Small furniture works and their automation dealers need a compact six-axis robot arm with a vacuum gripper. It lifts panels off a stack, swings them to a saw, drill or packing line, and lays them flat or stands them on edge. Today one person does this all shift. We are a specialist robot maker and sell through dealers, whose fitters install and repair on site with hand tools and a small hoist.

The arm stands on its own pedestal, bolted to a concrete floor indoors, among people and wood chips. Some dealers will bolt it to their own machine frames instead. Our existing controller stands in a separate cabinet and supplies motor power, 24 V and the safe stop. The works supply air at 5 bar. All axes must hold their load when power fails.

We have machining, sheet-metal, welding, painting and assembly shops, and regular suppliers of castings, forgings, extrusions, plastic and rubber parts, electronics and drive components.

| Need | Target or limit |
|---|---|
| Yearly volume | 2,000 |
| Payload at the tool face, gripper included | 5 kg |
| Reach, shoulder to wrist centre | 901 mm |
| Panels | up to 3.5 kg, from 300 x 300 mm, stack height uncertain by 10 mm |
| Swing about the pedestal | at least 300°, at 250°/s |
| Repeatability | 0.1 mm |
| Shoulder height above floor | 800 to 1,000 mm |
| Pedestal's floor area | within 400 x 400 mm |
| Mass without controller | at most 100 kg |
| Protection | IP40 |
| Tool face | ISO 9409-1-31.5-4-M5 |
| Arm's foot | four M12 on a 160 mm square, two 6 mm pins 172 mm apart |
| Works cost without controller | €6,500 |

## Design

**A panel at full stretch**

The worst standing load is the arm held out level. I split the reach into 448 mm from shoulder (J2) to elbow (J3) and 451 mm on to the wrist centre, with the forearm's axis 42 mm above the elbow's: 448 + √(451² + 42²) = 901 mm. The tool face is 82 mm further. A panel under the cups puts the load's centre about 125 mm beyond that, so 5 kg gives 5 × 9.81 × 1.108 = 54 N m at the shoulder. I estimate another 120 N m for the links and the vacuum box. The shoulder must therefore hold about 175 N m.

I choose strain-wave reducers throughout. They have the ratio in one short stage, almost no backlash, and a crossed-roller bearing that carries the link. At J2 a size 32 unit, 120 to 1, is rated at 178 N m. That is almost no margin on an estimate, so it stays open. The links must be weighed before release: above 178 − 54 = 124 N m they must lose mass, or J2 needs the next size, which would widen the shoulder and add mass. The 750 W motor gives 2.39 × 120 = 287 N m, so the reducer sets the limit. The same holds on every axis.

Further out there is more room. J3 needs about 58 N m of its 87. J5 needs 5 × 9.81 × 0.207 = 10 N m, plus a little for the wrist, of its 15. J4 sees the same load with the wrist bent, and has 16. J6 has 5.4 N m, and a load 50 mm off centre asks for 2.5. Every motor has a spring-applied brake.

**Where the motors go**

At J1 the cables must rise through the axis, or they would wind round the outside over 340° of swing. So J1 has a hollow reducer, 100 to 1, with its motor beside it on a 1 to 1 belt.

The same layout at J2 would put an 80 mm motor at 87.5 mm centres. Its far side would lie 127.5 mm from the axis, in a barrel of 80 mm radius. There I put motor, adapter and reducer in one line instead: 102 + 21 + 45 = 168 mm. J3 follows the same plan. The output of each is bolted to the far side of a fork, and the near side is left for cables. A second bearing there would fight the reducer's own and block the cable way.

J4 is hollow again, with a 1.5 to 1 belt and 50 to 1 reducer. The J6 motor lies across the J5 axis, from 34 mm in front to 32 behind, so the J5 motor sits back in the forearm and drives by belt over 120 mm. J6 needs the short 66 mm motor: the 79 mm one would end 45 mm behind the axis, outside the wrist's 41 mm radius.

**Ten lines through the joints**

Motor cables, encoder lines, user signals, air and earth run as a flat package, two rows of five. It needs a 27.3 mm circle; the J1 sleeve is 28.6 mm at its narrowest. Between a clamp low in the base and one in the shoulder it simply twists.

At J2 and J3 it lies on a moulded drum round the motor and doubles back in a U that rolls with the joint. The thickest cables take the outside, so each electric cable bends at 7.5 diameters or more. The air tube gets a little under 7 at J3. Moulded flexible circuits would be slimmer, but the cost aim favours ordinary round cable. Six lines go on through J4 into a coil in the forearm.

**Links that are hollow and cast**

The mass limit and the J2 margin call for aluminium. From billet, the upper arm alone would start as about 155 x 160 x 596 mm, or 40 kg, most of it turned to chips. Pressure die casting would break the sand cores that closed, hollow links need. At 2,000 a year, gravity die casting in A356 should pay for its moulds, and the aim of €6,500 favours it. Seven of the eight castings are hollow, with walls cast from 9 mm thick at the base down to 4 mm at the wrist. Reducer seats are bored after casting.

The moulded covers are PC-ABS, 2.5 mm thick, and meet the castings at a 0.5 mm seam to keep out IP40's 1 mm wire. One forearm cover serves both sides. The shaft and trunnion are turned C45; stop lugs and washer rings are 42CrMo4. Brackets are cut sheet.

**Standing still on the floor**

A 500 mm pedestal puts the shoulder at 899 mm. Its column is 190.5 mm square tube with a 4.76 mm wall. Under J2's peak torque of 459 N m it tilts the tool by about 0.05 mm at 1 m. A 100 mm tube with a 4 mm wall would give 0.43 mm. The S235 floor plate is 340 mm square. The top plate is ground after welding, so that it doesn't strain the arm's foot.

**Stopping it**

J1 to J5 meet polyurethane buffers half a degree or more past their ranges. J4 turns 540° in all, more than one fixed post allows, so a floating key shares the travel between two tracks. The J1 buffers are sized for a full-speed run-in, which I estimate at 150 J. There is no room for that at J2 and J3. Their buffers are meant for the drive's full torque and a run-in at teaching speed, but at full speed the castings meet about 3° past the forward ends. J2's 459 N m at 65 mm presses about 30 MPa on its buffer; whether the buffers hold, and what the castings take, must be worked out before release.

**Holding the panel**

Four 75 mm cups on a 206 x 188 mm rectangle cover 281 x 263 mm, inside the smallest panel. Sprung stems give 15 mm of stroke for the uncertain stack. J1's peak of 333 N m swings the outstretched arm, about 12 kg m², at 28 rad/s². That pushes the panel sideways with 3.5 × 28 × 0.9 = 88 N, and at 288°/s another 3.5 × 5.03² × 0.9 = 80 N pulls it outward, 119 N together. Cups of 50 mm would pull 4 × 66 = 264 N, and friction at 0.5 would hold a flat panel with 0.5 × (264 − 34) = 115 N. That is less than the 119, and the heaviest panel could fly at someone. At 75 mm, 2.25 times the area pulls 594 N and holds 0.5 × (594 − 34) = 280 N, over twice the 119. On edge, 1.12 m out, 115 N act along the cups and 99 N pull away from them; 0.5 × (594 − 99) = 247 N holds.

The gripper weighs about 1.0 kg, on a flat laser-cut aluminium frame. The ejector rides in a sheet-steel box on the elbow: at the tool face it would take about 0.8 kg from the payload, and in the cabinet it would have a long hose to empty. The box is 58 mm wide so that it passes through the upper arm's fork. Its lid alone would leave 1.5 mm slots along the lower sides and up the ends, and let in IP40's 1 mm wire. Foam strip 2 mm thick, stuck inside the lid, closes them, and a sintered vent in the box's rear end lets out the ejector's exhaust.

**Putting it together and repairing it**

The base stays open underneath while the J1 gear, motor and belt go in. The turret follows, then the harness, up through J1. Upper arm, elbow, forearm and wrist are added with their drives, except the J5 motor, which goes in after the loops are laid. Then the covers are closed. J2 and J3 motors leave with their reducers as units, once the link is off its fork. The encoder board and backup battery sit on a hatch in the upper arm.

**Check**

- Payload 5 kg at full reach: to be tested. J2 needs about 175 of its 178 N m. A 3.5 kg panel with this gripper makes 4.5 kg and eases it by 5.4 N m.
- Reach: met, 901 mm.
- Panels: smallest size met; 15 mm of stroke meets the 10 mm. Grip: 280 N against the 119 N of the heaviest panel at full torque and full speed together, and on edge 247 N against 115 N; to be tested.
- Swing: 340°, met. The planned 288°/s needs 4,800 rpm from the motor; to be tested.
- Repeatability: to be tested.
- Holding when power fails: to be tested. Every motor has its brake, but at J1, J4 and J5 it acts through the belt, and a broken belt frees the axis. The service instructions must therefore have the belts changed every 6,000 hours, three years at one shift, and the wrist propped before anyone works under it. At J1 and J4 the cables run through the belt's loop, so they must be drawn out of it for the change.
- Shoulder height: met, 899 mm. Floor area: met, 340 x 340 mm. A clear floor behind it: missed, since the vacuum supply line's slack lies there, where people can trip. A spring retractor on the column must hold it up; its travel has to be worked out, and its pull kept within the 3 N m that J2 has left.
- Mass: met, 85 of 100 kg by estimate.
- IP40: to be tested on the arm, and on the vacuum box, where 2 mm foam fills the 1.5 mm slots.
- Tool face: met, four M5 on a 31.5 mm circle. Foot: met, four M12 on a 160 mm square, 6 mm pins 172 mm apart.
- Cost: not costed; a priced parts list must be set against the €6,500. Die castings, round cables, repeated motors and shared covers and clamps serve it.
- Repair on site: not shown. A fitter must try a J1 belt and a J2 motor change with hand tools and a small hoist.
- Supplies: the ejector is rated for the works' 5 bar. Whether our existing controller can drive these six 200 V motors must be checked.

Other weak spots: the arm can't feel a person, so the cell needs a fence or scanner that stops it. After a full-speed crash at J2 or J3, buffers and lug must be replaced and the castings inspected. The hanging line and hose restrict J3 to J6 by software limits while the vacuum gear is fitted. In the pose drawn, a cup strikes the upper arm near 58.5° of J3's 70°, and the shoulder just under 60°, so the cell's program must keep the gripper clear of the arm. Cable life in the loops is untested, and the first castings must be cut open at their thick rims to look for voids.

The supply line's retractor is not yet in the model that follows. It must be in place before release.

design.py (build123d, millimetres) builds the pieces and their assembly, and ends with product, the parts list, where each made piece names the folder of its shop programs. Its other words: bodies: what moves as one, the first standing still; joins: how the copies of a body hold; joints: a tree, each at 0 in the pose drawn; stops: copies that meet at the end of a range; couples: gears, screws, belts and cables; followers: pushed along until they touch; springs: their two ends; cables: drawn only; order: each copy with the way it comes from, and how far; show: about six seconds of the product at work; stands: false if it is held, hung or bolted down; mounted: what a wall, door or bench holds; pushed: stays until it is moved on; yearly: how many are made in a year; spec: the ratings, loads, sizes and flows of such a product; drives: what moves each axis; tools: tool points with their payload. Part 1 of 5:

FILE: design.py
"""Six-axis small industrial arm, 901 mm reach and 5 kg payload, on its pedestal with a four-cup vacuum gripper."""

import functools
import math
from bisect import bisect
from itertools import accumulate
from types import SimpleNamespace as Sizes

from build123d import *


# ---------------------------------------------------------------- axes
PEDESTAL_H = 500  # floor to the arm's foot
SHOULDER_H = 399  # foot to J2, which crosses J1
ARM_L = 448  # J2 to J3
ELBOW_OFFSET = 42  # J3 to the J4 axis
FOREARM_L = 451  # J3 to the wrist centre, along J4
WRIST_L = 82  # wrist centre to the flange face
POSE = {"J1": 0, "J2": -20, "J3": 8.5, "J4": 0, "J5": 99, "J6": 0}  # from an upright arm and a level forearm
TRAVEL = {"J1": (-170, 170), "J2": (-100, 130), "J3": (-200, 70), "J4": (-270, 270), "J5": (-130, 130), "J6": (-400, 400)}
# These are the arm's own ranges, each but J6 with a mechanical stop just past it. The cell's soft limits for its vacuum gear are in the list of supplies.

BASE = Pos(0, 0, PEDESTAL_H)
TURRET = BASE * Rot(0, 0, POSE["J1"])
ARM = TURRET * Pos(0, 0, SHOULDER_H) * Rot(0, POSE["J2"], 0)
ELBOW = ARM * Pos(0, 0, ARM_L) * Rot(0, POSE["J3"], 0)
FOREARM = ELBOW * Pos(FOREARM_L, 0, ELBOW_OFFSET) * Rot(POSE["J4"], 0, 0)
WRIST = FOREARM * Rot(0, POSE["J5"], 0)
TOOL = WRIST * Pos(WRIST_L, 0, 0) * Rot(0, 90, 0) * Rot(0, 0, POSE["J6"])  # z out of the flange


def circle(pcd, n, start=0, centre=(0, 0)):
    """n points on a bolt circle."""
    return [(centre[0] + pcd / 2 * math.cos(a), centre[1] + pcd / 2 * math.sin(a)) for a in (math.radians(start + 360 * k / n) for k in range(n))]


def polar(r, angles, centre=(0, 0)):
    return [circle(2 * r, 1, a, centre)[0] for a in angles]


def grid(us, vs):
    return [(u, v) for u in us for v in vs]


# ---------------------------------------------------------------- shop sizes
DRAFT, SEAM, LEAD_IN, COVER_WALL, WELL_FLOOR, STOCK = 1.5, 0.5, 0.5, 2.5, 3, 8
TUBE_DRAFT, SHUT_OFF = 0.6, 3.5  # of moulded tubes; of edges where steel shuts on steel
PITCH = {3: 0.5, 4: 0.7, 5: 0.8, 6: 1, 8: 1.25, 10: 1.5, 12: 1.75}
CLEAR = {3: 3.4, 4: 4.5, 5: 5.5, 6: 6.6, 8: 9, 10: 11, 12: 13.5}
HEAD = {3: 5.5, 4: 7, 5: 8.5, 6: 10, 8: 13, 10: 16, 12: 18}  # ISO 4762
KEY = {3: 2.5, 4: 3, 5: 4, 6: 5, 8: 6, 10: 8, 12: 10}
SINK = {3: 6.5, 4: 8, 5: 10, 6: 12}
THIN, SHEET, THICK, PLATE = 1.52, 3.04, 4.76, 6.35  # stock thicknesses
POINT = 0.182  # height of a 140 degree drill point, in diameters
WASHER = {4: (4.3, 9, 0.8), 6: (6.4, 12, 1.6), 12: (13, 24, 2.5)}  # ISO 7089
FIT, MILLED_FIT, MOULDED_FIT = 0.03, 0.08, 0.2  # off a pilot, for a bored H7 seat; for a seat or spigot that an end mill circles; off a moulded pilot
TIGHT, PIN_TIGHT = 0.015, 0.03  # interference of bearing seats, m5; of dowels, whose holes are reamed that much under size
FLOAT = 0.5  # behind a bearing ring that slides
MARK, MARK_DEPTH, MARK_REACH = 3.175, 3, 4.5  # zero notches, and how far in from the rim they run: a stepped gauge blade drops into the pair across a joint at its zero
DOWEL, DOWEL_L, DOWEL_SUNK = 5, 12, 7  # of the two cable housings
TIE, TIE_T, TIE_HEAD = 3.6, 1.2, (6.4, 4.6, 6.2)  # cable ties

# ---------------------------------------------------------------- bought drives
# Short-frame AC servo motors, as sold for robot joints: square flange, pilot, bolt circle; lengths from the flange face to the ends of stator, brake and encoder.
MOTOR_80 = Sizes(side=80, corner=105, pilot=70, pcd=90, m=6, flange=8, stator=60, brake=82, length=102, encoder=58, shaft=19, out=35, key=6, end=6, socket=9)
MOTOR_60 = Sizes(side=60, corner=80, pilot=50, pcd=70, m=4, flange=7, stator=54, brake=74, length=92, encoder=48, shaft=14, out=28, key=5, end=5, socket=8)
MOTOR_40 = Sizes(side=40, corner=51, pilot=30, pcd=46, m=3, flange=5, stator=44, brake=63, length=79, encoder=34, shaft=8, out=18, key=3, end=3, socket=4.5)
MOTOR_40_SHORT = Sizes(**vars(MOTOR_40) | dict(stator=33, brake=52, length=66, encoder=32))
# Strain-wave units; z = 0 is the flange's face toward the input, out the output face.
HOLLOW_32 = Sizes(od=147, flange=11, pcd=132, n=12, m=5, body=115, depth=32.5, out=25, low=-39.5, bore=36, shaft=44, face=97, holes=circle(72, 12), om=5, grip=8, input=54, ipcd=45, im=4)
HOLLOW_17 = Sizes(od=84, flange=7, pcd=74, n=12, m=3, body=64, depth=28.5, out=20, low=-35.5, bore=19, shaft=24, face=54, holes=circle(40, 12), om=3, grip=5, input=32, ipcd=25.5, im=3)
CUP_32 = Sizes(od=138, flange=12, pcd=125, n=12, m=6, body=113, out=45, top=42, face=90, pilot=90, sink=5, teeth=81, holes=circle(55, 8, 22.5), om=10, grip=15, centre=26, cord=2)
CUP_25 = Sizes(od=107, flange=10, pcd=96, n=10, m=5, body=86, out=36, top=33, face=68, pilot=72, sink=4.5, teeth=63, holes=circle(42, 8, 22.5), om=8, grip=11, centre=20, cord=2)
CUP_17 = Sizes(od=73, flange=5, pcd=66, n=8, m=3, body=60, out=21.5, top=19, face=44, pilot=48, sink=3, teeth=41, holes=circle(24, 8), om=4, grip=6, centre=10, stub=13)
CUP_14 = Sizes(od=64, flange=25, pcd=58, n=10, m=3, body=50, out=29, top=25, face=42, pilot=40, sink=2.5, teeth=35,
               holes=polar(14.5, [a + b for a in (90, 180, 270) for b in (-14, 14)]), om=3, grip=6, centre=12, cord=1.5)
# Motor adapters: flange, length over all, spigot and its play, depth of the motor's threads.
ADAPTER_2 = Sizes(flange=7, length=21, spigot=108, play=MILLED_FIT, grip=10)
ADAPTER_3 = Sizes(flange=6, length=18, spigot=82, play=FIT, grip=8.5)
ADAPTER_6 = Sizes(flange=4, length=10, spigot=52, play=FIT, grip=6)
# HTD belts: pitch, width, teeth of belt, motor pulley and reducer pulley, centres; groove, its depth, pitch line to land and to back.
HTD_5M, HTD_3M = dict(pitch=5, groove=3.175, deep=2.2, land=0.57, back=1.1, rim=1.25), dict(pitch=3, groove=1.984, deep=1.3, land=0.38, back=0.8, rim=1)
BELT_1 = Sizes(**HTD_5M, width=15, teeth=75, n1=40, n2=40, centres=87.5, screw=6)
BELT_4 = Sizes(**HTD_3M, width=6, teeth=55, n1=24, n2=36, centres=37.06, screw=3)
BELT_5 = Sizes(**HTD_3M, width=6, teeth=100, n1=20, n2=20, centres=120, screw=3)

# ---------------------------------------------------------------- end stops and cable loops
# A post runs in a milled track between two replaceable polyurethane buffers. Middle radius, width and depth of the track; the post's place and half angle;
# a buffer's thickness, and the angle from its face to the middle of its round end. A buffer is met OVERRUN degrees past the range.
# The J1 buffers (150 J) and the J4 key (4.4 J) take a run-in at full speed and load. Those of J2 and J3 take their drive's peak torque and a run-in at teaching speed:
# they are short, since the links meet 3 degrees past their forward ends.
OVERRUN, STOP_PLAY = 0.5, 0.4
STOP_1 = Sizes(r=80.5, w=19.05, depth=20, at=180, half=4.5, pad=19.05, span=30)  # the turret's lug meets a slider that stands between the buffers
STOP_2 = Sizes(r=65, w=16.2, depth=16, at=90, half=9, pad=15.5, span=6, foot=Sizes(r=66.4, w=19.05, high=10))
STOP_3 = Sizes(r=52.2, w=17.6, depth=8.5, at=90, half=11, pad=7.94, span=6, foot=Sizes(r=52.2, w=17.6, high=9))
STOP_4 = Sizes(r=42.5, w=7, depth=4.5, at=90, half=20, high=9.53)  # a polyurethane key, itself the buffer, floats in two facing tracks, each of which gives half the turn
STOP_5 = Sizes(r=33, w=7, depth=6, at=180, half=5.2, pad=4.76, span=10)  # the post is a screw
SLIDER_HALF, J1_POST, J1_POST_H = 13, (74.2, 87.4), 20  # half angle of the slider's foot; radii and height of both posts
J1_TRACK_FLOOR = 5.5  # under the buffers
J1_LUG, J1_LUG_CORNER, J1_LUG_SCREWS = (16, 50, 11), 5, grid((STOP_1.r,), (-17, 17))
# At J2 and J3 the cable package lies on a drum round the motor and doubles back in a U that rolls at half the joint's speed.
# Drum: radius and length, and its screws. Loop: y of the fixed run, and half the U's width in the middle lane; angles, from the top toward the front,
# of the way in, of the U with the joint at zero, of the way out, and of the motor's plugs.
# Lines: diameter, row and lane. The thickest take lane -2, on the outside of the U, so that every cable rolls at a radius of 7.5 diameters or more.
LANE, LANES, INNER, OUTER = 5.4, range(-2, 3), -1, 1  # pitch of the package's lanes and rows; the inner row lies on the drum
LINES_2 = {"J2 motor": (5, OUTER, -2), "link": (5, OUTER, -1), "user": (4, OUTER, 0), "air": (4, OUTER, 1), "earth": (2, OUTER, 2),
           "J3 motor": (5, INNER, -2), "J5 motor": (4, INNER, -1), "J6 motor": (4, INNER, 0), "J4 motor": (4, INNER, 1), "J1": (3, INNER, 2)}
LINES_3 = {"J3 motor": (5, OUTER, -2), "J5": (3, OUTER, -1), "user": (4, OUTER, 0), "air": (4, OUTER, 1), "J6": (3, OUTER, 2),
           "J5 motor": (4, INNER, -2), "J6 motor": (4, INNER, -1), "J4 motor": (4, INNER, 0), "J4": (3, INNER, 1), "J3": (3, INNER, 2)}
GUIDE_WALL, GUIDE_FOOT, DRUM_LEG, TIE_AT = 2.5, 4, 10.5, 123  # the tie's angle from the plugs
STACK, TIE_BITE = 10, 0.4  # steps under the tie bring every pair of lines to one height; the tie is drawn that far into them
LOOP_2 = Sizes(r=47, length=116, m=3, screws=45.5, fixed=-92, half=37.5, enters=-135, bend=-78, leaves=-285, plugs=75, lines=LINES_2)
LOOP_3 = Sizes(r=39, length=104, m=3, screws=36.5, fixed=-76.5, half=34, enters=-171, bend=-66, leaves=-238, plugs=126, lines=LINES_3)

# ---------------------------------------------------------------- pedestal
COLUMN, COLUMN_WALL, COLUMN_CORNER = 190.5, 4.76, 14
TOP_PLATE, TOP_PLATE_T = 210, 18.75  # ground flat after welding
FLOOR_PLATE, FLOOR_PLATE_T, ANCHORS = 340, 12.7, grid((-140, 140), (-140, 140))
COLUMN_TOP = PEDESTAL_H - TOP_PLATE_T
HAND_HOLE, HAND_HOLE_DOWN = (82, 42), 28

# ---------------------------------------------------------------- base
# Rows of a sculpted body: place along it, from and to across, from and to along the mould's pull, fullness (2 an ellipse, 6 nearly square).
FOOT, FOOT_T, FOOT_CORNER, FOOT_SEAT = 210, 19, 16, 16.5
FOOT_BOLTS, FOOT_PINS, FOOT_PIN, FOOT_PIN_SUNK = grid((-80, 80), (-80, 80)), [(0, -86), (0, 86)], 6, 10
BASE_R, BASE_TOP, BASE_WALL, BASE_REAR, BASE_FLOOR = 99, 211, 9, -175, 16
REAR_TOP, REAR_HALF, REAR_EDGE, REAR_BLEND = 192, 67, 4, 6  # the flat-topped housing behind the drum
J1_SEAT, DECK, SEAL_SEAT = 190, 173, 184
J1_MOTOR_Z, J1_BELT_Z, J1_PULLEY_Z = 114, 139, 130
J1_PLATE, J1_PLATE_SCREWS, J1_PLATE_HOOK, LEDGE_Y = (117, 100), grid((-47.5, 47.5), (-42, 42)), (-51, 0), 36.5  # about the motor's axis
HATCH_X, HATCH_Y, HATCH_RIM, HATCH_SINK = (-151, 60), 52, 10, 5  # opening in the underside
BOTTOM_SCREWS = grid((-125, -45, 35), (-HATCH_Y - HATCH_RIM / 2, HATCH_Y + HATCH_RIM / 2))
BASE_CLAMP, BASE_BIGHT = (0, 38), 12  # the package's clamp on the J1 axis, and the height of its bight under it
# That clamp's bracket: height of its seat, from and to of its post, front end and width of its foot, height of its arm, radius of its corners
J1_BRACKET = Sizes(seat=10, post=(36, 56), toe=68.5, foot=30, arm=14, corner=2, screws=grid((64,), (-24, -7)))
PANEL, PANEL_Z, PANEL_RIM = (104, 128), 92, 12  # connector plate
PANEL_SCREWS = grid((-46, 46), (-58, 0, 58))
POWER_AT, SIGNAL_AT, AIR_AT, BUTTON_AT, SOCKET_D, SOCKET_PCD = (20, -22), (-20, -22), (-20, 14), (20, 14), 26, 38
EARTH_AT = (0, 46)  # earth bolt
RING_TERMINAL_BARE_HOLE = 4.3  # hole in the palm
RING_TERMINAL_BARE_B = 8  # palm width
RING_TERMINAL_BARE_T = 1.6  # palm thickness
RING_TERMINAL_BARE_L = 18  # length overall
RING_TERMINAL_BARE_TUBE = 4.2  # tube diameter
RING_TERMINAL_BARE_INNER = 2.6  # tube bore
RING_TERMINAL_BARE_BARREL = 7  # tube length for the crimp
LUG_T, LUG_L, LUG_H = RING_TERMINAL_BARE_T, RING_TERMINAL_BARE_L - RING_TERMINAL_BARE_B / 2, RING_TERMINAL_BARE_TUBE / 2
COLLAR, COLLAR_T, COLLAR_PLAY = 3, 2, 0.7  # of a cable sleeve, clamped against the reducer's output, with room round it for its gate

# ---------------------------------------------------------------- turret and shoulder
RIM_R, RIM_Z, RIM_TOP, TURRET_WALL, TURRET_WEB = 104, 213, 229, 9, 228
LUG_Y, LUG, LUG_ROOT, LUG_DRAFT, LUG_SCREW_X = 44, (16, 18), 35, 2, 99.5
J1_MARK = math.degrees(math.asin(LUG_Y / RIM_R))  # the zero notches lie under the lug
EAR_R, EAR_GAP, EAR_OUT = 81, 65, 113
NECK_ROWS = [(216, -101, 101, -101, 101, 2), (232, -100, 100, -98, 98, 2.1), (252, -99, 99, -87, 87, 2.8), (280, -99, 99, -73, 73, 3.8),
             (312, -99, 104, -67, 67, 4.5), (345, -97, 108, -64, 64, 4.5), (380, -92, 100, -60, 60, 4.5)]
# The neck closes up round the arm's barrel, and is scooped in front, where the arm swings down. Place from rear to front, height, radius up into the ears.
SCOOP = [(-110, 304, 10), (-75, 313, 8), (-45, 316, 6), (-20, 316, 5), (0, 309, 12), (30, 293, 24), (60, 277, 28), (85, 261, 28), (110, 240, 28)]
NECK_TOP, NECK_EDGE, NECK_BLEND, SCOOP_Y = max(z for _, z, _ in SCOOP), 12, 20, (-73, 66)
TOP_SEAT, TOP_COVER, TOP_CORNER, TOP_OPENING, TOP_SCREWS = 276, (94, 94), 22, 84, grid((-36,), (-36, 36))
SHOULDER_Z, SHOULDER_SPLIT, CAP_SPLIT, CAP_D = 230.5, 77, 93, 156
J2_AXIS, J2_OUT, J2_OPENING = (0, SHOULDER_H), 77, 120
J2_SEAT = J2_OUT - CUP_32.out
CABLE_WINDOW = ((-31, 31), (237, 266))
SHOULDER_BOLTS, SHOULDER_PINS = grid((-43, 43), (252,)) + grid((-20, 20), (280,)), grid((-46, 46), (265,))
SHOULDER_SCREWS = polar(72, (8, 90, 172), J2_AXIS) + grid((-54, 54), (322,)) + grid((-58, 58), (250,))
CAP_SCREWS, CAP_GATE = circle(124, 4, 45, J2_AXIS), EAR_R - 7.5
INSERT, INSERT_GRIP, INSERT_SLIT = (31, 15, 10), 0.5, 0.8  # rubber block of a cable clamp; each hole is that much under its line, and slit to let it in
CLAMP_L, CLAMP_SQUEEZE, CLAMP_LUGS = 52, 1, [(-22, 0), (22, 0)]  # the steel saddle is that much lower than the block
SHOULDER_CLAMP, SHOULDER_EARTH = (0, 305), (34, 292)

# ---------------------------------------------------------------- upper arm
BARREL_R, BARREL_HALF, ARM_WALL, HOUSING_WALL = 80, 63, 7, 5
HEAD_R, FORK_GAP, FORK_Z, THROAT_HALF, THROAT_Z = 68, 58, 354, 36, 303  # the fork narrows between the two heights
# Its floor falls to the rear, so that the vacuum box passes through when the elbow folds back. Place from rear to front, height, near and far half width of the floor, its radius.
THROAT = [(-95, 227, 36, 36, 17), (-10, 259, 36, 36, 19), (0, 263, 32, 36, 22), (18, 269, 27, 36, 26), (85, 282, 27, 36, 28)]
ARM_ROWS = [(0, -60, 60, -75, 75, 5), (45, -60, 60, -68, 69, 5), (90, -59, 59, -63, 57, 5), (130, -58, 58, -62, 47, 5), (180, -58, 58, -63, 40, 5),
            (230, -63, 63, -66, 37, 5), (285, -75, 75, -71, 39, 5), (340, -89, 89, -74, 49, 5), (395, -96, 96, -72, 62, 5), (ARM_L + HEAD_R, -98, 98, -HEAD_R, HEAD_R, 5)]
HOUSING_Y, HOUSING_Z, HOUSING_SEATS, HOUSING_WELL = 45, 172, (50, 61.5), 21
HOUSING_BOLTS = [(27, 190), (-49, 190), (22, 295), (-59, 291)]
HOUSING_PINS, ARM_EARTH = [(0, 188), (-50, 228)], (20, 252)
ARM_WINDOW, ARM_CLAMP = ((-24, 13), (205, 247)), (-6, 268)
HEAD_SPLIT, HEAD_Z = 80, 358
J3_AXIS, J3_OUT, J3_OPENING = (0, ARM_L), 69, 102
J3_SEAT = J3_OUT - CUP_25.out
HEAD_SCREWS = polar(55.5, HEAD_ANGLES := (15, 90, 165), J3_AXIS) + [(51, 408), (-58, 408), (42, 367), (-57, 367)]
HEAD_RIBS = polar(60, HEAD_ANGLES, J3_AXIS)  # tie the bosses to the wall
LID_Y, LID_AT, LID, LID_RIM = 50, (-11, 147), (82, 102), 11  # hatch of the measurement board
LID_SCREWS = grid((-35.5, 35.5), (-28, 28))
BOARD, BOARD_T, BOARD_AT, BOARD_LIFT = (54, 54), 1.6, (0, 10), 8
BOARD_HOLES = grid((-23, 23), (-23, 23))
BOARD_PLUGS = {"J5": (-15.5, 14), "J6": (0, 14), "J4": (15.5, 14), "link": (-12, 2), "J3": (15.5, 3), "J1": (0, -8), "J2": (15.5, -8), "battery": (0, -22)}
BATTERY_AT, BATTERY, BATTERY_LUGS = (0, -28), (28, 17, 16), [(-18.5, 0), (18.5, 0)]

# ---------------------------------------------------------------- elbow and extender
HUB_R, HUB_HALF, HUB_BLEND, ELBOW_WALL, ELBOW_TAIL = 66, 56, 30, 5.5, 80
TUBE_R, ELBOW_END, NECK_R, J4_SEAM = 51.5, 165, 50, 200
J4_AXIS, J4_SEAT, J4_WALL, SPIGOT, SPIGOT_L = (0, ELBOW_OFFSET), 143, 12, 86, 11.5
ELBOW_ROWS = [(-60, -12, 107, -53, 53, 3), (55, -19, 107, -53, 53, 3), (88, -18, 106, -54, 54, 2.7), (112, -15, 102, -54, 54, 2.3), (140, -12, 97, -53, 53, 2),
              *((x, ELBOW_OFFSET - r, ELBOW_OFFSET + r, -r, r, 2) for x, r in ((ELBOW_END, TUBE_R), (ELBOW_END + STOCK, TUBE_R - 0.5)))]
HOOD_Z, HOOD_X, HOOD_SCREWS = 70, 88, grid((53, -20), (-43, 43))
J4_MOTOR_Z, J4_BELT_X, J4_PULLEY_X, J4_PLATE_Y = ELBOW_OFFSET + BELT_4.centres, 99, 95, 31
J4_PLATE_SCREWS = grid((-J4_PLATE_Y, J4_PLATE_Y), (0,))
PAD_Z, PAD_MIDDLE, PAD_SCREWS = 108, 102, grid((96, 108), (-10, 10))
SPARE_Z, SPARE_HOLES = 77, grid((136,), (-37, 37))  # blanked holes for the user's equipment
EXTENDER_SCREW_X, EXTENDER_SCREW_SEAT, EXTENDER_SCREWS = 158.5, 47, (-90, 0, 90)  # under, behind and on top
EXTENDER_BAND = 12  # before the J4 seam
J4_BEARING, J4_BEARING_X, J4_SEAL, J4_SEAL_X = (50, 65, 7), 173.5, (55, 72, 8), 191
J4_BALL_CIRCLE, J4_BALL = 57.5, 3.75  # of the 6810 bearing
SEAL_TRACK = 20  # hardened ring under the seal, which holds the bearing against its shoulder and ends short of the forearm
J4_SHAFT_END, J4_WEB, FOREARM_BOLT_AT = J4_SEAM + 4, 7.5, (30, 120, 240, 330)  # uneven, so that the forearm fits one way
J4_BOLTS, FOREARM_BOLTS = [hole for k, hole in enumerate(HOLLOW_17.holes) if 360 * k / len(HOLLOW_17.holes) not in FOREARM_BOLT_AT], polar(18.5, FOREARM_BOLT_AT)
FOREARM_PIN, FOREARM_PIN_L, FOREARM_PIN_OUT, FOREARM_PIN_AT = 6, 16, 7, J4_BOLTS[:1]  # a dowel in the forearm enters the reamed mouth of one of the shaft's bolt wells
FOREARM_BORE, FOREARM_RING = 26, 49  # cable way; washer ring

# ---------------------------------------------------------------- forearm and wrist
WRIST_R, WRIST_GAP, WRIST_FORK_X, FOREARM_WALL = 44, 37, -84, 5
FOREARM_START, FOREARM_WEB = J4_SEAM + 1 - FOREARM_L, 13
FOREARM_ROWS = [(FOREARM_START - STOCK, -NECK_R, NECK_R, -NECK_R, NECK_R, 2), (-225, -50, 50, -49, 49, 2.1), (-190, -55, 55, -51, 51, 2.6), (-155, -63, 63, -52, 52, 3.4),
                (-130, -67, 67, -51, 51, 3.8), (-100, -67, 67, -50, 50, 4), (-50, -66, 66, -46, 46, 4.4), (WRIST_R, -66, 66, -WRIST_R, WRIST_R, 4.4)]
CHEEK_Y, CHEEK_X = 44, -160
CHEEK_SCREWS = grid((-151,), (-40, 40)) + grid((-50,), (-38, 38))
FRONT_SCREW, *J5_BOLTS = circle(CUP_17.pcd, CUP_17.n)  # the cover's front screw passes through one of the reducer's holes
J5_MOTOR_X, J5_BELT_Y, J5_PLATE, J5_PLATE_SCREWS = -BELT_5.centres, 57.5, (46, 76), grid((-12, 12), (-32.5, 32.5))
J5_SEAT = CHEEK_Y + CUP_17.flange
J5_OUT = J5_SEAT - CUP_17.out
J5_WEB, J5_RING = 3.3, (15, 31.5)  # the wrist's web and its washer ring, between the reducer and the J6 motor
PLUG_D = 54  # the way of the counterbore and the driver to the forearm bolts
USER_Z, USER_BOSS, USER_AIR, USER_SOCKET = 50.5, 8, (-165, 0), (-148, 0)
COIL_R, COIL_PITCH, COIL_END, BUNDLE_R, COIL_TIE = 29, 13.4, -175, 4.3, (-150.3, -14)  # the six lines that pass J4
WRIST_PLUG_AT, WRIST_PLUG, WRIST_PLUG_LUGS = (-72, 15), (24, 20, 14), [(-16.5, 0), (16.5, 0)]
TILT_R, TILT_HALF, TILT_WALL, NOSE_R = 41, 35.5, 4, 35
WRIST_BEARING, TRUNNION_PILOT, TRUNNION_SCREWS = (25, 37, 7), 38, circle(46, 4, 45)  # 6805
TRUNNION_BORE, TRUNNION_JACKS = 19, circle(46, 2)
WRIST_SCREW = (0, -26)  # blanks the wrist's calibration seat
FLANGE_T = 9
J6_SEAT = WRIST_L - FLANGE_T - CUP_14.out
NOSE_END, RING_END, RING_WEB, RING_BORE, RING_FLUTE, RING_ROOT = 66, 80.5, 5, 47, 11.113, 31  # the fluted black ring round the flange
FLANGE_D, FLANGE_RECESS, FLANGE_PCD, FLANGE_PIN = 40, 20, 31.5, 5  # ISO 9409-1-31.5-4-M5
FLANGE_BOLTS = circle(FLANGE_PCD, 4, 45)

# ---------------------------------------------------------------- vacuum box and gripper
BOX_X, BOX_HALF, BOX_H, BOX_TAB, BOX_PORT = (-35, 132), 29, 53, 14, 19  # box and switch are slim enough to pass through the fork
BOX_AT = (-5, 5)  # box and switch together lie in the middle of the fork
BOX_Z, PORT_D, GAUGE_PORT = PAD_Z + THICK, 12.4, 10
VENT_AT, FOAM_W = (13, 37), 5  # vent in the box's rear end; width of the foam strip inside its lid
BOX_FEET = [(x - BOX_AT[0], y - BOX_AT[1]) for x, y in PAD_SCREWS]
BOX_SCREWS = [(BOX_X[0] + 8.5, 0), (BOX_X[1] - 8.5, 0)]
BRACKET_X, BRACKET_HALF = (-10, 128), 25
GAUGE_AT, GAUGE, GAUGE_HOLES = (81, 24), (30, 30, 10), [(-10, -10), (10, 10)]
EJECTOR_AT, EJECTOR, EJECTOR_LUGS = (36, 0), (60, 20, 36), [(-36, 0), (36, 0)]
JUNCTION_AT, JUNCTION, JUNCTION_LUGS = (30, -19), (32, 12, 14), [(-20.5, 0), (20.5, 0)]  # joins valves and switch to the supply line's cores
SUPPLY_D, SUPPLY_END, SUPPLY_PLUG = 7, -480, (15, 45)  # the supply line
SUPPLY_BIGHT = [(-250, 0), (-250, 220), (-380, 220), (-380, 0)]  # slack on the floor, which the arm takes up as it swings and reaches
HUB_D, HUB_NECK, HUB_L, HUB_WEB, HUB_SCREWS = 66, 45.5, 43, 8, circle(54, 4)
STEMS, FRAME_ARM, FRAME_MIDDLE, MANIFOLD_AT = grid((-103, 103), (-94, 94)), 24, (124, 70), (-50, 0)
STEM_TOP, STEM_END, CUP_D, CUP_H, MANIFOLD_H, HOSE_MOUTH = 11, 106, 75, 25, 36, (19, 9)
STEM_GUIDE, STEM_ROD, STEM_HOLDER, STEM_STROKE = (24, 60), 7, STEM_END - 12, 15
STEM_SPRING = Sizes(wire=0.8, outer=10.4, coils=9, free=42, fitted=STEM_HOLDER - STEM_GUIDE[1])


# ---------------------------------------------------------------- sculpted bodies
UPRIGHT = Plane((0, 0, 0), x_dir=(0, 0, 1), z_dir=(1, 0, 0))  # rows along z, mould pulled along x


def section(x, y0, y1, z0, z1, n, slope, ridge):
    """The outline across X at x, widest at z = 0, from where both halves lean in by the draft; they meet in a ridge, or run smoothly into each other."""
    y, half, edges = (y0 + y1) / 2, (y1 - y0) / 2, []
    for high in (z1, z0):
        lean = min(slope * abs(high), 0.6 * half) * min(1, n - 2)
        turns = [k * math.pi / 400 for k in range(401)]
        rise = [abs(math.sin(t)) ** (2 / n) if 0 < k < 400 else 0 for k, t in enumerate(turns)]
        fine = [Vector(x, y + (half - lean * r) * math.copysign(abs(math.cos(t)) ** (2 / n), math.cos(t)), high * r) for t, r in zip(turns, rise)]
        run = [0, *accumulate((b - a).length for a, b in zip(fine, fine[1:]))]
        spots = [(bisect(run, s := run[-1] * k / 12) - 1, s) for k in range(1, 12)]
        points = [fine[0], *(fine[i] + (fine[i + 1] - fine[i]) * ((s - run[i]) / (run[i + 1] - run[i])) for i, s in spots), fine[-1]]
        ways = [Vector(0, -lean * ridge, way * high).normalized() * (run[-1] / 12) for way in (1, -1)]
        edges.append(Edge.make_spline(points, ways, parameters=list(range(13)), scale=False))
    return Wire(edges)


def rounded(row, depth, how):
    """Rows that close an end over depth: a "dome", or a "disc" about the cross axis."""
    x, y0, y1, z0, z1, n = row
    y, rows = (y0 + y1) / 2, []
    for f in (0.12, 0.2, 0.3, 0.4, 0.5, 0.6, 0.7, 0.8, 0.87, 0.93, 0.97, 0.99, 1):
        full = (1 - (1 - f * f) ** (n / 2)) ** (1 / n)
        fy, fz = (full, f) if how == "disc" else (f, full)
        rows.append((x + depth * (1 - math.sqrt(1 - f * f)), y + (y0 - y) * fy, y + (y1 - y) * fy, z0 * fz, z1 * fz, n))
    return rows


def even(rows):
    """Rows at even steps, on curves that pass through the given ones and never overshoot them."""
    steps = [math.hypot(b[0] - a[0], max(abs(v - u) for u, v in zip(a[1:5], b[1:5]))) for a, b in zip(rows, rows[1:])]
    rates = [[(v - u) / h for u, v in zip(a, b)] for a, b, h in zip(rows, rows[1:], steps)]
    slopes = [rates[0], *([2 * p * q / (p + q) if p * q > 0 else 0 for p, q in zip(a, b)] for a, b in zip(rates, rates[1:])), rates[-1]]
    out, count = [], min(max(round(sum(steps) / 12), 12), 44)
    for i in range(count):
        s, k = i * sum(steps) / (count - 1), 0
        while k < len(steps) - 1 and s > steps[k]:
            s, k = s - steps[k], k + 1
        t, h = s / steps[k], steps[k]
        out.append([(1 + 2 * t) * (1 - t) ** 2 * a + t * (1 - t) ** 2 * h * p + t * t * (3 - 2 * t) * b + t * t * (t - 1) * h * q
                    for a, b, p, q in zip(rows[k], rows[k + 1], slopes[k], slopes[k + 1])])
    return out


def body(rows, wall=0.0, start=None, end=None, at=Plane.XY, ridge=True):
    """A smooth solid through the rows; with wall, the room inside it. start and end, (depth, form), close that end."""
    def near(rows, k):
        return rows[max(k - 1, 0)], rows[min(k + 1, len(rows) - 1)]

    def slope(rows, k, i):
        a, b = near(rows, k)
        return (b[i] - a[i]) / (b[0] - a[0])

    rows = [(r[0], *(r[i] + wall * math.hypot(1, slope(rows, k, i)) * (1 if i % 2 else -1) for i in range(1, 5)), r[5]) for k, r in enumerate(rows)]
    if start:
        rows = rounded((rows[0][0] + wall, *rows[0][1:]), start[0] - wall, start[1]) + rows[1:]
    if end:
        rows = rows[:-1] + rounded((rows[-1][0] - wall, *rows[-1][1:]), wall - end[0], end[1])[::-1]
    rows = even(rows)
    steep = [min(math.hypot(1, max(abs(slope(rows, k, 1)), abs(slope(rows, k, 2)))), 4) for k in range(len(rows))]
    return Solid.make_loft([at * section(*r, math.tan(math.radians(DRAFT)) * s, ridge) for r, s in zip(rows, steep)])


def turned(points, plane=Plane.XY):
    """The solid of revolution of (radius, height) points about the plane's normal."""
    with BuildPart() as solid:
        with BuildSketch(Plane.XZ):
            Polygon(*points, align=None)
        revolve(axis=Axis.Z)
    return plane.location * solid.part


def blended(a, b, radius, mode=Mode.ADD):
    """Two bodies joined, or the second cut from the first, with a fillet all along the line where they meet."""
    whole = (a + b if mode == Mode.ADD else a - b).solid()
    return whole.fillet(radius, [edge for edge in whole.edges() if all(part.shell().distance_to(edge @ 0.5) < 0.01 for part in (a, b))])


def lean(length, angle=DRAFT):
    return abs(length) * math.tan(math.radians(angle))


def fork_gap(across, bottom, corner, top, falls, at):
    """The U-shaped gap of a fork, open along the pull: it widens by the draft to both sides, and its floor drops by falls (distance, drop)."""
    def outline(z, drop):
        with BuildSketch(Plane.XY.offset(z)) as u:
            with Locations(((top + bottom - drop) / 2, sum(across) / 2)):
                RectangleRounded(top - bottom + drop, across[1] - across[0] + 2 * abs(z) * math.tan(math.radians(1.1)), corner)
        return at * u.sketch.face().outer_wire()

    return Solid.make_loft([outline(z, drop) for z, drop in sorted([(0, 0), *falls, *((-z, drop) for z, drop in falls)])], ruled=True)


# ---------------------------------------------------------------- features
# A way ("+Y") is the side from which a face is worked. Points on it are (x, y) for Z, (x, z) for Y and (y, z) for X.
MACHINED, CUTTERS = [], []  # the features of the pieces built so far, for their programs; those still to be cut


def spots(way, level, points=((0, 0),)):
    """Places on the face at that level, with z out of the face."""
    sign, axis = (1 if way[0] == "+" else -1), way[1]
    normal = Vector(*(sign * (axis == a) for a in "XYZ"))
    return [Plane({"X": (level, u, v), "Y": (u, level, v), "Z": (u, v, level)}[axis], x_dir=(0, 1, 0) if axis == "X" else (1, 0, 0), z_dir=normal).location for u, v in points]


def moved(points, by):
    return [(u + by[0], v + by[1]) for u, v in points]


def block(xs, ys, zs):
    return Solid.make_box(xs[1] - xs[0], ys[1] - ys[0], zs[1] - zs[0], Plane((xs[0], ys[0], zs[0])))


def rods(way, low, high, d, points=((0, 0),)):
    """Round bosses between two levels."""
    return [place * Solid.make_cylinder(d / 2, high - low) for place in spots("+" + way, low, points)]


def cut(kind, name, places, solid, **sizes):
    MACHINED.append(dict(kind=kind, name=name, places=places, **sizes))
    CUTTERS.extend(place * solid for place in places)


def machine():
    """Cuts the features just listed out of the piece in hand."""
    add(list(CUTTERS), mode=Mode.SUBTRACT)
    CUTTERS.clear()


def pocket(name, way, floor, us, vs, height, r=10):
    """A milled face with round corners; where it runs off the piece it is open."""
    w, h = us[1] - us[0], vs[1] - vs[0]
    with BuildPart() as room:
        with BuildSketch():
            RectangleRounded(w, h, r)
        extrude(amount=height)
    cut("pocket", name, spots(way, floor, [(sum(us) / 2, sum(vs) / 2)]), room.part, w=w, h=h, r=r, height=height)


def bore(name, way, top, floor, d, centre=(0, 0), fit=False):
    """A round seat from top to floor; a fit is H7 and has a lead-in."""
    depth, c = abs(top - floor), LEAD_IN * fit
    rim = [(d / 2, -c), (d / 2 + c, 0)] if fit else [(d / 2, 0)]
    cut("bore", name, spots(way, top, [centre]), turned([(0, -depth), (d / 2, -depth), *rim, (0, 0)]), d=d, depth=depth, fit=fit)


def spigot(name, way, top, floor, d, outside, centre):
    depth = abs(top - floor)
    ring = [(d / 2, -depth), (outside / 2, -depth), (outside / 2, 0), (d / 2 - LEAD_IN, 0), (d / 2, -LEAD_IN)]
    cut("spigot", name, spots(way, top, [centre]), turned(ring), d=d, depth=depth, outside=outside)


def drill(name, places, d, depth):
    cut("drill", name, places, turned([(0, -depth), (d / 2, -depth), (d / 2, 0), (0, 0)]), d=d, depth=depth)


def sink(name, places, d, height):
    """Counterbores that stand on their places."""
    cut("sink", name, places, Solid.make_cylinder(d / 2, height), d=d, height=height)


def tap(name, places, m, depth, through=False, pitch=None):
    pitch = pitch or PITCH[m]
    core, deep = round(m - pitch + 0.001, 1), depth + 2.5 * pitch
    foot = [(0, -depth)] if through else [(0, -deep - POINT * core), (core / 2, -deep), (core / 2, -depth)]
    cut("tap", name, places, turned([*foot, (m / 2, -depth), (m / 2, 0), (0, 0)]), m=m, pitch=pitch, core=core, depth=depth, deep=deep, through=through)


def ream(name, places, d, depth, through=False, deeper=1):
    """Dowel holes; the drill goes deeper than the reamer."""
    core, deep = round(d - 0.2, 1), depth + deeper
    foot = [(0, -depth)] if through else [(0, -deep - POINT * core), (core / 2, -deep), (core / 2, -depth)]
    cut("ream", name, places, turned([*foot, (d / 2, -depth), (d / 2, 0), (0, 0)]), d=d, core=core, depth=depth, deep=deep, through=through)


def sense(way):
    """Whether angles on that face run as seen from its side."""
    return -1 if way in ("+Y", "-Z", "-X") else 1


def arc_slot(r, w, first, last):
    with BuildSketch() as outline:
        SlotArc(Edge.make_circle(r, Plane.XY, first, last), w)
    return outline.sketch


def stop_groove(name, way, top, floor, stop, first, last, centre=(0, 0)):
    """A track with round ends, whose middles lie at two angles."""
    first, last = sorted((sense(way) * first, sense(way) * last))
    with BuildPart() as track:
        extrude(arc_slot(stop.r, stop.w, first, last), amount=abs(top - floor), dir=(0, 0, -1))
    cut("groove", name, spots(way, top, [centre]), track.part, r=stop.r, w=stop.w, depth=abs(top - floor), first=first, last=last)


def buffer_faces(stop, axis, turning=-1):
    """The angles at which a post meets its two buffers."""
    low, high = sorted(stop.at + turning * end for end in TRAVEL[axis])
    return low - stop.half - OVERRUN, high + stop.half + OVERRUN


def track_ends(stop, faces):
    return faces[0] - stop.span, faces[1] + stop.span


J1_FACES, J5_FACES = (STOP_1.at - SLIDER_HALF, STOP_1.at + SLIDER_HALF), buffer_faces(STOP_5, "J5", 1)
J2_FACES, J3_FACES = buffer_faces(STOP_2, "J2"), buffer_faces(STOP_3, "J3")
KEY_TRAVEL = TRAVEL["J4"][1] / 2 + 1


def key_track(way, top, floor, at):
    stop_groove("J4 stop track", way, top, floor, STOP_4, at - KEY_TRAVEL - STOP_4.half, at + KEY_TRAVEL + STOP_4.half)


def slot(name, way, level, centre, angle, ends, w, depth):
    """A straight slot on a line through centre; ends are the distances of its two round ends' middles."""
    with BuildPart() as room:
        with BuildSketch():
            SlotCenterPoint((sum(ends) / 2, 0), (ends[1], 0), w)
        extrude(amount=-depth)
    cut("slot", name, [spots(way, level, [centre])[0] * Rot(0, 0, sense(way) * angle)], room.part, ends=ends, w=w, depth=depth)


def mark(axis, way, level, r, angle, centre=(0, 0), depth=MARK_DEPTH, length=6):
    """A zero notch that runs in from the rim as far as r."""
    slot(f"{axis} zero notch", way, level, centre, angle, (r + MARK / 2, r + MARK / 2 + length), MARK, depth)


def island(name, outline, low, high):
    """A prism that the mill leaves standing."""
    MACHINED.append(dict(kind="island", name=name, places=spots("+Z", high), outline=outline.face().outer_wire(), depth=high - low))
    extrude(Plane.XY.offset(low) * outline, amount=high - low, dir=(0, 0, 1))


def turn(points, edge=LEAD_IN):
    """A turned body from its (radius, height) outline, anticlockwise; square outside corners are chamfered."""
    outline = []
    for a, b, c in zip([points[-1], *points], points, [*points[1:], points[0]]):
        u, v = Vector(*b) - Vector(*a), Vector(*c) - Vector(*b)
        size = min(edge, 0.3 * u.length, 0.3 * v.length)
        square = b[0] > 0 and u.normalized().cross(v.normalized()).Z > 0.9
        outline += [tuple(Vector(*b) + w.normalized() * size)[:2] for w in (-u, v)] if square else [b]
    MACHINED.append(dict(kind="turn", name="outline", outline=outline))
    add(turned(outline))


def beyond(way, split, us, vs, taper=0):
    """All that lies outside a parting face, within limits that stand square, as the milled steps do, or lean in by the taper."""
    with BuildPart() as zone:
        with BuildSketch():
            Rectangle(us[1] - us[0], vs[1] - vs[0])
        extrude(amount=60, taper=taper)
    return spots(way, split, [(sum(us) / 2, sum(vs) / 2)])[0] * zone.part


def cover(form, zone, way, split, points, m, raised=(), lift=0):
    """A moulded shell of the form, within the zone; its screws sit in wells, each in a boss. The raised bosses end short of the rim by lift."""
    flare, r = 50 * math.tan(math.radians(1)), SINK[m] / 2
    places = [(place, -1) for place in spots(way, split, points)] + [(place * Pos(0, 0, lift), 0) for place in spots(way, split, raised)]
    bosses = [place * turned([(0, low), (r + 2, low), (r + 2 + flare, 49), (0, 49)]) for place, low in places]
    wells = [place * turned([(0, low), (CLEAR[m] / 2, low), (CLEAR[m] / 2, WELL_FLOOR), (r, WELL_FLOOR), (r + flare, WELL_FLOOR + 50), (0, WELL_FLOOR + 50)]) for place, low in places]
    room = form(COVER_WALL).cut(*bosses)
    with BuildPart() as shell:
        add(form())
        add(zone, mode=Mode.INTERSECT)
        add(wells, mode=Mode.SUBTRACT)
        MACHINED.append(dict(kind="shell", name="cover", outside=shell.part, room=room, zone=zone, way=way, split=split))
        add(room, mode=Mode.SUBTRACT)
    return shell.part


# ---------------------------------------------------------------- base
def rear_housing(wall=0.0):
    with BuildPart() as form:
        with BuildSketch(Plane.XZ):
            with Locations((0, REAR_TOP - wall)):
                Rectangle(STOCK - BASE_REAR, REAR_TOP + 30, align=Align.MAX)
        extrude(amount=REAR_HALF - wall, both=True, taper=DRAFT)
        along = form.edges().filter_by(Axis.X).group_by(Axis.Y)
        fillet(along[0] + along[-1], REAR_EDGE)
    return form.part.solid()


def base_outside():
    with BuildPart() as form:
        add(blended(rods("Z", -60, BASE_TOP + STOCK, 2 * BASE_R)[0], rear_housing(), REAR_BLEND))
        with BuildPart(mode=Mode.PRIVATE) as foot:
            with BuildSketch(Plane.XZ):
                with Locations((0, FOOT_T + 1)):
                    Rectangle(FOOT + 2, FOOT_T + 2 * STOCK, align=(Align.CENTER, Align.MAX))
            extrude(amount=FOOT / 2 + 1, both=True, taper=1.1)
            with BuildSketch():
                RectangleRounded(FOOT + 4, FOOT, FOOT_CORNER)
            extrude(amount=2 * FOOT_T, both=True, mode=Mode.INTERSECT)
        add(foot.part)
        add(block((-300, 300), (-300, 300), (-100, 1 - STOCK)), mode=Mode.SUBTRACT)
    return form.part


def base_room():
    x = -BELT_1.centres
    with BuildPart() as room:
        add(rods("Z", 0, BASE_TOP, 2 * (BASE_R - BASE_WALL)))
        add(rear_housing(BASE_WALL))
        add(block((BASE_REAR + 11, 200), (-200, 200), (BASE_FLOOR, REAR_TOP)), mode=Mode.INTERSECT)
        add(rods("Z", DECK, BASE_TOP, 2 * (BASE_R + 1)), mode=Mode.SUBTRACT)  # deck
        for ys in ((-100, -LEDGE_Y), (LEDGE_Y, 100)):  # ledges for the motor plate
            add(block((x - 60, x + 60), ys, (J1_MOTOR_Z + PLATE - 2.5, J1_MOTOR_Z + PLATE + 12)), mode=Mode.SUBTRACT)
        bed = Plane.XY.offset(J1_SEAT - STOP_1.depth - J1_TRACK_FLOOR) * arc_slot(STOP_1.r, STOP_1.w + 2 * J1_TRACK_FLOOR, *track_ends(STOP_1, J1_FACES))
        extrude(bed, amount=STOP_1.depth, dir=(0, 0, 1), mode=Mode.SUBTRACT)  # bed of the buffer track
    return room.part

def make_base():
    x, rim = -BELT_1.centres, HATCH_RIM
    w, h = PANEL[0] / 2 - PANEL_RIM, PANEL[1] / 2 - PANEL_RIM
    with BuildPart() as base:
        add(base_outside())
        add(base_room(), mode=Mode.SUBTRACT)
        pocket("foot", "-Z", 0, (-195, 120), (-120, 120), 12)
        pocket("seat of the bottom cover", "-Z", HATCH_SINK, (HATCH_X[0] - rim, HATCH_X[1] + rim), (-HATCH_Y - rim, HATCH_Y + rim), HATCH_SINK, 23)
        pocket("bottom opening", "-Z", BASE_FLOOR + 1, HATCH_X, (-HATCH_Y, HATCH_Y), BASE_FLOOR + 1 - HATCH_SINK, 12)
        pocket("motor ledges", "-Z", J1_MOTOR_Z + PLATE, (x - 62.5, x + 64), (1 - HATCH_Y, HATCH_Y - 1), 4)
        tap("motor plate", spots("-Z", J1_MOTOR_Z + PLATE, moved(J1_PLATE_SCREWS, (x, 0))), 6, 12, through=True)
        tap("bottom cover", spots("-Z", HATCH_SINK, BOTTOM_SCREWS), 4, 8)
        pocket("seat of the cable bracket", "-Z", J1_BRACKET.seat, (HATCH_X[1] - 2 * rim, J1_BRACKET.toe + SEAM), (-J1_BRACKET.foot - 4, 4), J1_BRACKET.seat - HATCH_SINK, 5)
        tap("cable bracket", spots("-Z", J1_BRACKET.seat, J1_BRACKET.screws), 3, BASE_FLOOR - J1_BRACKET.seat, through=True)
        ream("locating pin", spots("-Z", 0, FOOT_PINS[:1]), FOOT_PIN + FIT, 10)
        slot("slot for the second pin", "-Z", 0, FOOT_PINS[1], 90, (-1, 1), FOOT_PIN + FIT, 10)
        drill("foot bolts", spots("-Z", 0, FOOT_BOLTS), CLEAR[12], FOOT_T + 1)
        pocket("top", "+Z", BASE_TOP, (-112, 112), (-112, 112), 12)
        bore("reducer well and seal seat", "+Z", BASE_TOP, J1_SEAT, SEAL_SEAT, fit=True)
        bore("J1 reducer seat", "+Z", J1_SEAT, DECK - 1, HOLLOW_32.body, fit=True)
        tap("J1 reducer", spots("+Z", J1_SEAT, circle(HOLLOW_32.pcd, HOLLOW_32.n)), 5, 11)
        stop_groove("J1 buffer track", "+Z", J1_SEAT, J1_SEAT - STOP_1.depth, STOP_1, *track_ends(STOP_1, J1_FACES))
        mark("J1", "+Z", BASE_TOP, BASE_R - MARK_REACH, J1_MARK)
        sink("washer seats", spots("+Z", FOOT_SEAT, FOOT_BOLTS), 25, 5)
        pocket("rear face", "-X", BASE_REAR, (-92, 92), (-12, BASE_TOP), 12)  # this face and its opening stay as the core leaves them
        pocket("connector opening", "-X", BASE_REAR + 12, (-w, w), (PANEL_Z - h, PANEL_Z + h), 12)
        tap("connector plate", spots("-X", BASE_REAR, moved(PANEL_SCREWS, (0, PANEL_Z))), 4, 6.5)
        machine()
    return base.part


# ---------------------------------------------------------------- turret and its covers
def shoulder_disc(wall=0.0):
    """Both round ears, with their bevelled rims and crowned faces."""
    r, out = EAR_R - wall, EAR_OUT - wall
    corners = {s: (r - 12, s * (out - 4)) for s in (1, -1)}
    with BuildPart() as disc:
        with BuildSketch(Plane.XY.offset(SHOULDER_H)) as half:
            with BuildLine():
                Line((0, out), (0, -out))
                Line((r, -51), (r, 51))
                for s, corner in corners.items():
                    TangentArc((r, s * 51), corner, tangent=(0, s))
                    TangentArc((0, s * out), corner, tangent=(1, 0))
            make_face()
            fillet([half.vertices().sort_by_distance(corner)[0] for corner in corners.values()], 8 - wall)
        revolve(axis=Axis((0, 0, SHOULDER_H), (0, 1, 0)))
    return disc.part


@functools.cache
def neck_form(wall=0.0):
    return body(NECK_ROWS, wall, at=UPRIGHT)


@functools.cache
def turret_form(wall=0.0):
    return blended(neck_form(wall), shoulder_disc(wall).solid(), NECK_BLEND + wall)


@functools.cache
def scoop(wall=0.0):
    """All that lies over the neck, between the ears."""
    def outline(x, z, r):
        near, far, floor = SCOOP_Y[0] - wall - (x / 60) ** 2, SCOOP_Y[1] + wall + (x / 45) ** 2, z - 1.1 * wall
        with BuildSketch(Plane.YZ.offset(x)) as u:
            with Locations(((near + far) / 2, floor)):
                RectangleRounded(far - near, 520 - floor, r + wall, align=(Align.CENTER, Align.MIN))
        return u.sketch.face().outer_wire()

    return Solid.make_loft([outline(*row) for row in SCOOP])


def far_ear():
    return shoulder_disc() - fork_gap((-EAR_GAP, 160), TOP_SEAT, 8, 520, [(110, 0)], UPRIGHT)


def turret_outside():
    with BuildPart() as form:
        add(blended(neck_form(), scoop(), NECK_EDGE, Mode.SUBTRACT))
        add(block((-120, 120), (-120, -EAR_GAP - 5.5), (SHOULDER_Z + 5.5, 500)), mode=Mode.SUBTRACT)  # the near ear is a piece of its own
        add(far_ear())
        add(turned([(0, RIM_Z - STOCK), (RIM_R, RIM_Z - STOCK), (RIM_R, RIM_TOP - 2.5), (RIM_R - 2.5, RIM_TOP), (0, RIM_TOP)]))
        with BuildSketch(Plane.YZ.offset(RIM_R - LUG_ROOT)):  # lug of the calibration seat
            with Locations((LUG_Y, RIM_Z + LUG[1] / 2 + 1)):
                RectangleRounded(*LUG, 4)
        extrude(amount=LUG_ROOT, taper=LUG_DRAFT)
    return form.part


def turret_room():
    w, h = TOP_COVER[0] / 2 + 6, TOP_COVER[1] / 2 + 6
    with BuildPart() as room:
        add(neck_form(TURRET_WALL))
        add(block((-120, 120), (11 - EAR_GAP, 120), (TURRET_WEB + 2, SHOULDER_H - EAR_R - 8)), mode=Mode.INTERSECT)
        add(scoop(TURRET_WALL), mode=Mode.SUBTRACT)
        add(block((-w, w), (-70, h), (TOP_SEAT - 9, 330)), mode=Mode.SUBTRACT)  # ledge of the top cover
        add(block((STOP_1.r - 9, 120), (-J1_LUG[1] / 2, J1_LUG[1] / 2), (RIM_Z, RIM_Z + J1_LUG[2] + 19)), mode=Mode.SUBTRACT)  # boss over the stop lug
    return room.part


def lug_screw_seat():
    """On the drafted top of the turret's lug."""
    fall = (LUG_SCREW_X - RIM_R + LUG_ROOT) * math.tan(math.radians(LUG_DRAFT))
    return Pos(LUG_SCREW_X, LUG_Y, RIM_Z + LUG[1] + 1 - fall) * Rot(0, LUG_DRAFT, 0)


def make_turret():
    w, h = TOP_COVER[0] / 2, TOP_COVER[1] / 2
    face, (lug_x, lug_y) = J1_SEAT + HOLLOW_32.out, ((size + MILLED_FIT) / 2 for size in J1_LUG[:2])
    with BuildPart() as turret:
        add(turret_outside())
        add(turret_room(), mode=Mode.SUBTRACT)
        pocket("underside", "-Z", RIM_Z, (-118, 118), (-118, 118), 12)
        bore("J1 output pilot", "-Z", RIM_Z, face, HOLLOW_32.face, fit=True)
        bore("recess for the sleeve's collar", "-Z", face, face + COLLAR_T, HOLLOW_32.shaft + 2 * (COLLAR + COLLAR_PLAY))
        bore("sleeve seat", "-Z", face + COLLAR_T, TURRET_WEB + 3, HOLLOW_32.bore - 2, fit=True)
        pocket("seat of the stop lug", "-Z", RIM_Z + J1_LUG[2], (STOP_1.r - lug_x, STOP_1.r + lug_x), (-lug_y, lug_y), J1_LUG[2], J1_LUG_CORNER)
        tap("stop lug", spots("-Z", RIM_Z + J1_LUG[2], J1_LUG_SCREWS), 6, 13)
        mark("J1", "-Z", RIM_Z, RIM_R - MARK_REACH, J1_MARK, length=17)
        tap("calibration seat", [lug_screw_seat()], 4, 7)
        drill("J1 output bolts", spots("-Z", face, HOLLOW_32.holes), CLEAR[5], TURRET_WEB + 2 - face)
        pocket("seat of the top cover", "+Z", TOP_SEAT, (-w, w), (-h, h), NECK_TOP + 2 - TOP_SEAT, TOP_CORNER)
        bore("top opening", "+Z", TOP_SEAT, TOP_SEAT - 10, TOP_OPENING)
        bore("bolt seat", "+Z", TURRET_WEB + 3, TURRET_WEB, TOP_OPENING - 1)
        tap("top cover", spots("+Z", TOP_SEAT, TOP_SCREWS), 3, 6.3)
        pocket("face for the cable housing", "-Y", -EAR_GAP, (-112, 112), (SHOULDER_Z, 335), 42)
        pocket("cable window", "-Y", 12 - EAR_GAP, *CABLE_WINDOW, 12)
        tap("cable housing", spots("-Y", -EAR_GAP, SHOULDER_BOLTS), 5, 10)
        ream("dowels", spots("-Y", -EAR_GAP, SHOULDER_PINS), DOWEL - PIN_TIGHT, DOWEL_SUNK)
        bore("room for the J2 reducer", "-Y", EAR_GAP - 1, J2_OUT - 2.5, CUP_32.body + 3, J2_AXIS)
        bore("J2 output pilot", "-Y", J2_OUT - 2.5, J2_OUT, CUP_32.face, J2_AXIS, fit=True)
        stop_groove("J2 stop track", "-Y", EAR_GAP - 1, EAR_GAP + STOP_2.depth, STOP_2, *track_ends(STOP_2, J2_FACES), J2_AXIS)
        mark("J2", "-Y", EAR_GAP, BARREL_R - MARK_REACH, 180, J2_AXIS, MARK_DEPTH + 1.5)
        bore("seat of the cap", "+Y", EAR_OUT + 1, CAP_SPLIT, CAP_D, J2_AXIS)
        slot("relief for the cap's gate", "+Y", CAP_SPLIT, J2_AXIS, 180, (CAP_GATE, EAR_R), 6.35, 0.8)
        drill("J2 output bolts", spots("+Y", CAP_SPLIT, moved(CUP_32.holes, J2_AXIS)), CLEAR[10], CAP_SPLIT - J2_OUT)
        tap("cap", spots("+Y", CAP_SPLIT, CAP_SCREWS), 4, 8.5)
        machine()
    return turret.part


def shoulder_housing_outside(stock=0.0):
    with BuildPart() as form:
        add(turret_form())
        add(block((-120, 120), (-SHOULDER_SPLIT - stock, -EAR_GAP + stock), (SHOULDER_Z + SEAM - stock, 500)), mode=Mode.INTERSECT)
    return form.part


def make_shoulder_housing():
    thick = SHOULDER_SPLIT - EAR_GAP
    with BuildPart() as ring:
        add(shoulder_housing_outside(2.5))
        pocket("inner face", "+Y", -EAR_GAP, (-98, 98), (215, 495), 3)
        pocket("cover face", "-Y", -SHOULDER_SPLIT, (-98, 98), (215, 495), 3)
        pocket("lower edge", "-Y", -EAR_GAP + 0.5, (-98, 98), (SHOULDER_Z + SEAM - 22, SHOULDER_Z + SEAM), thick + 0.5)
        bore("opening round the motor", "-Y", -SHOULDER_SPLIT, -EAR_GAP + 0.5, J2_OPENING, J2_AXIS)
        pocket("cable window", "-Y", -EAR_GAP + 0.5, *CABLE_WINDOW, thick + 0.5)
        drill("bolts", spots("+Y", -EAR_GAP, SHOULDER_BOLTS), CLEAR[5], thick)
        ream("dowels", spots("+Y", -EAR_GAP, SHOULDER_PINS), DOWEL + FIT, DOWEL_L - DOWEL_SUNK + 1)
        tap("cover", spots("-Y", -SHOULDER_SPLIT, SHOULDER_SCREWS), 4, 8.5)
        tap("earth", spots("-Y", -SHOULDER_SPLIT, [SHOULDER_EARTH]), 4, 8.5)
        tap("cable clamp", spots("-Y", -SHOULDER_SPLIT, moved(CLAMP_LUGS, SHOULDER_CLAMP)), 3, 8)
        machine()
    return ring.part


def make_shoulder_cover():
    return cover(turret_form, beyond("-Y", -SHOULDER_SPLIT, (-120, 120), (SHOULDER_Z + SEAM, 500)), "-Y", -SHOULDER_SPLIT, SHOULDER_SCREWS, 4)


def make_shoulder_cap():
    return cover(shoulder_disc, beyond("+Y", CAP_SPLIT, (-120, 120), (300, 500)), "+Y", CAP_SPLIT, CAP_SCREWS, 4)


def saddle_form(wall=0.0):
    inset = SEAM + wall
    with BuildPart() as form:
        with BuildSketch(Plane.XY.offset(TOP_SEAT - 1)):
            RectangleRounded(TOP_COVER[0] - 2 * inset, TOP_COVER[1] - 2 * inset, TOP_CORNER - inset)
        extrude(amount=NECK_TOP + 6 - TOP_SEAT, taper=TUBE_DRAFT)
    return blended(form.part.solid(), scoop(wall), wall / 2, Mode.SUBTRACT) if wall else form.part - scoop()


def make_turret_top_cover():
    return cover(saddle_form, beyond("+Z", TOP_SEAT, (-70, 70), (-70, 70)), "+Z", TOP_SEAT, TOP_SCREWS, 3)


# ---------------------------------------------------------------- upper arm, its cable housing and covers
@functools.cache
def arm_form(wall=0.0):
    return body(ARM_ROWS, wall, end=(HEAD_R, "disc"), at=UPRIGHT)


def arm_gap(wall=0.0):
    """The gap of the fork, which widens by the draft to front and rear."""
    def outline(x, floor, near, far, radius):
        out, low = wall + lean(x, 1.1), floor - 1.07 * wall
        corners = [(-FORK_GAP - out, FORK_Z - wall / 5, 50 + wall), (-THROAT_HALF - 0.5 - out, THROAT_Z - wall / 5, 30 - wall), (-near - out, low, radius + wall),
                   (far + out, low, radius + wall), (FORK_GAP + out, FORK_Z, 120 + wall)]
        with BuildSketch() as u:
            Polygon(*(corner[:2] for corner in corners), (FORK_GAP + out, 620), (-FORK_GAP - out, 620), align=None)
            for y, z, r in corners:
                fillet(u.vertices().sort_by_distance((y, z))[0], r)
        return Plane.YZ.offset(x) * u.sketch.face().outer_wire()

    return Solid.make_loft([outline(*row) for row in THROAT], ruled=True)


@functools.cache
def arm_fork():
    return arm_form().cut(arm_gap())


def upper_arm_outside():
    with BuildPart() as form:
        add(arm_fork())
        add(rods("Y", -BARREL_HALF - STOCK, BARREL_HALF + STOCK, 2 * BARREL_R))
        add(block((-120, 120), (-120, -HOUSING_Y - STOCK), (HOUSING_Z + STOCK, 600)), mode=Mode.SUBTRACT)
    return form.part
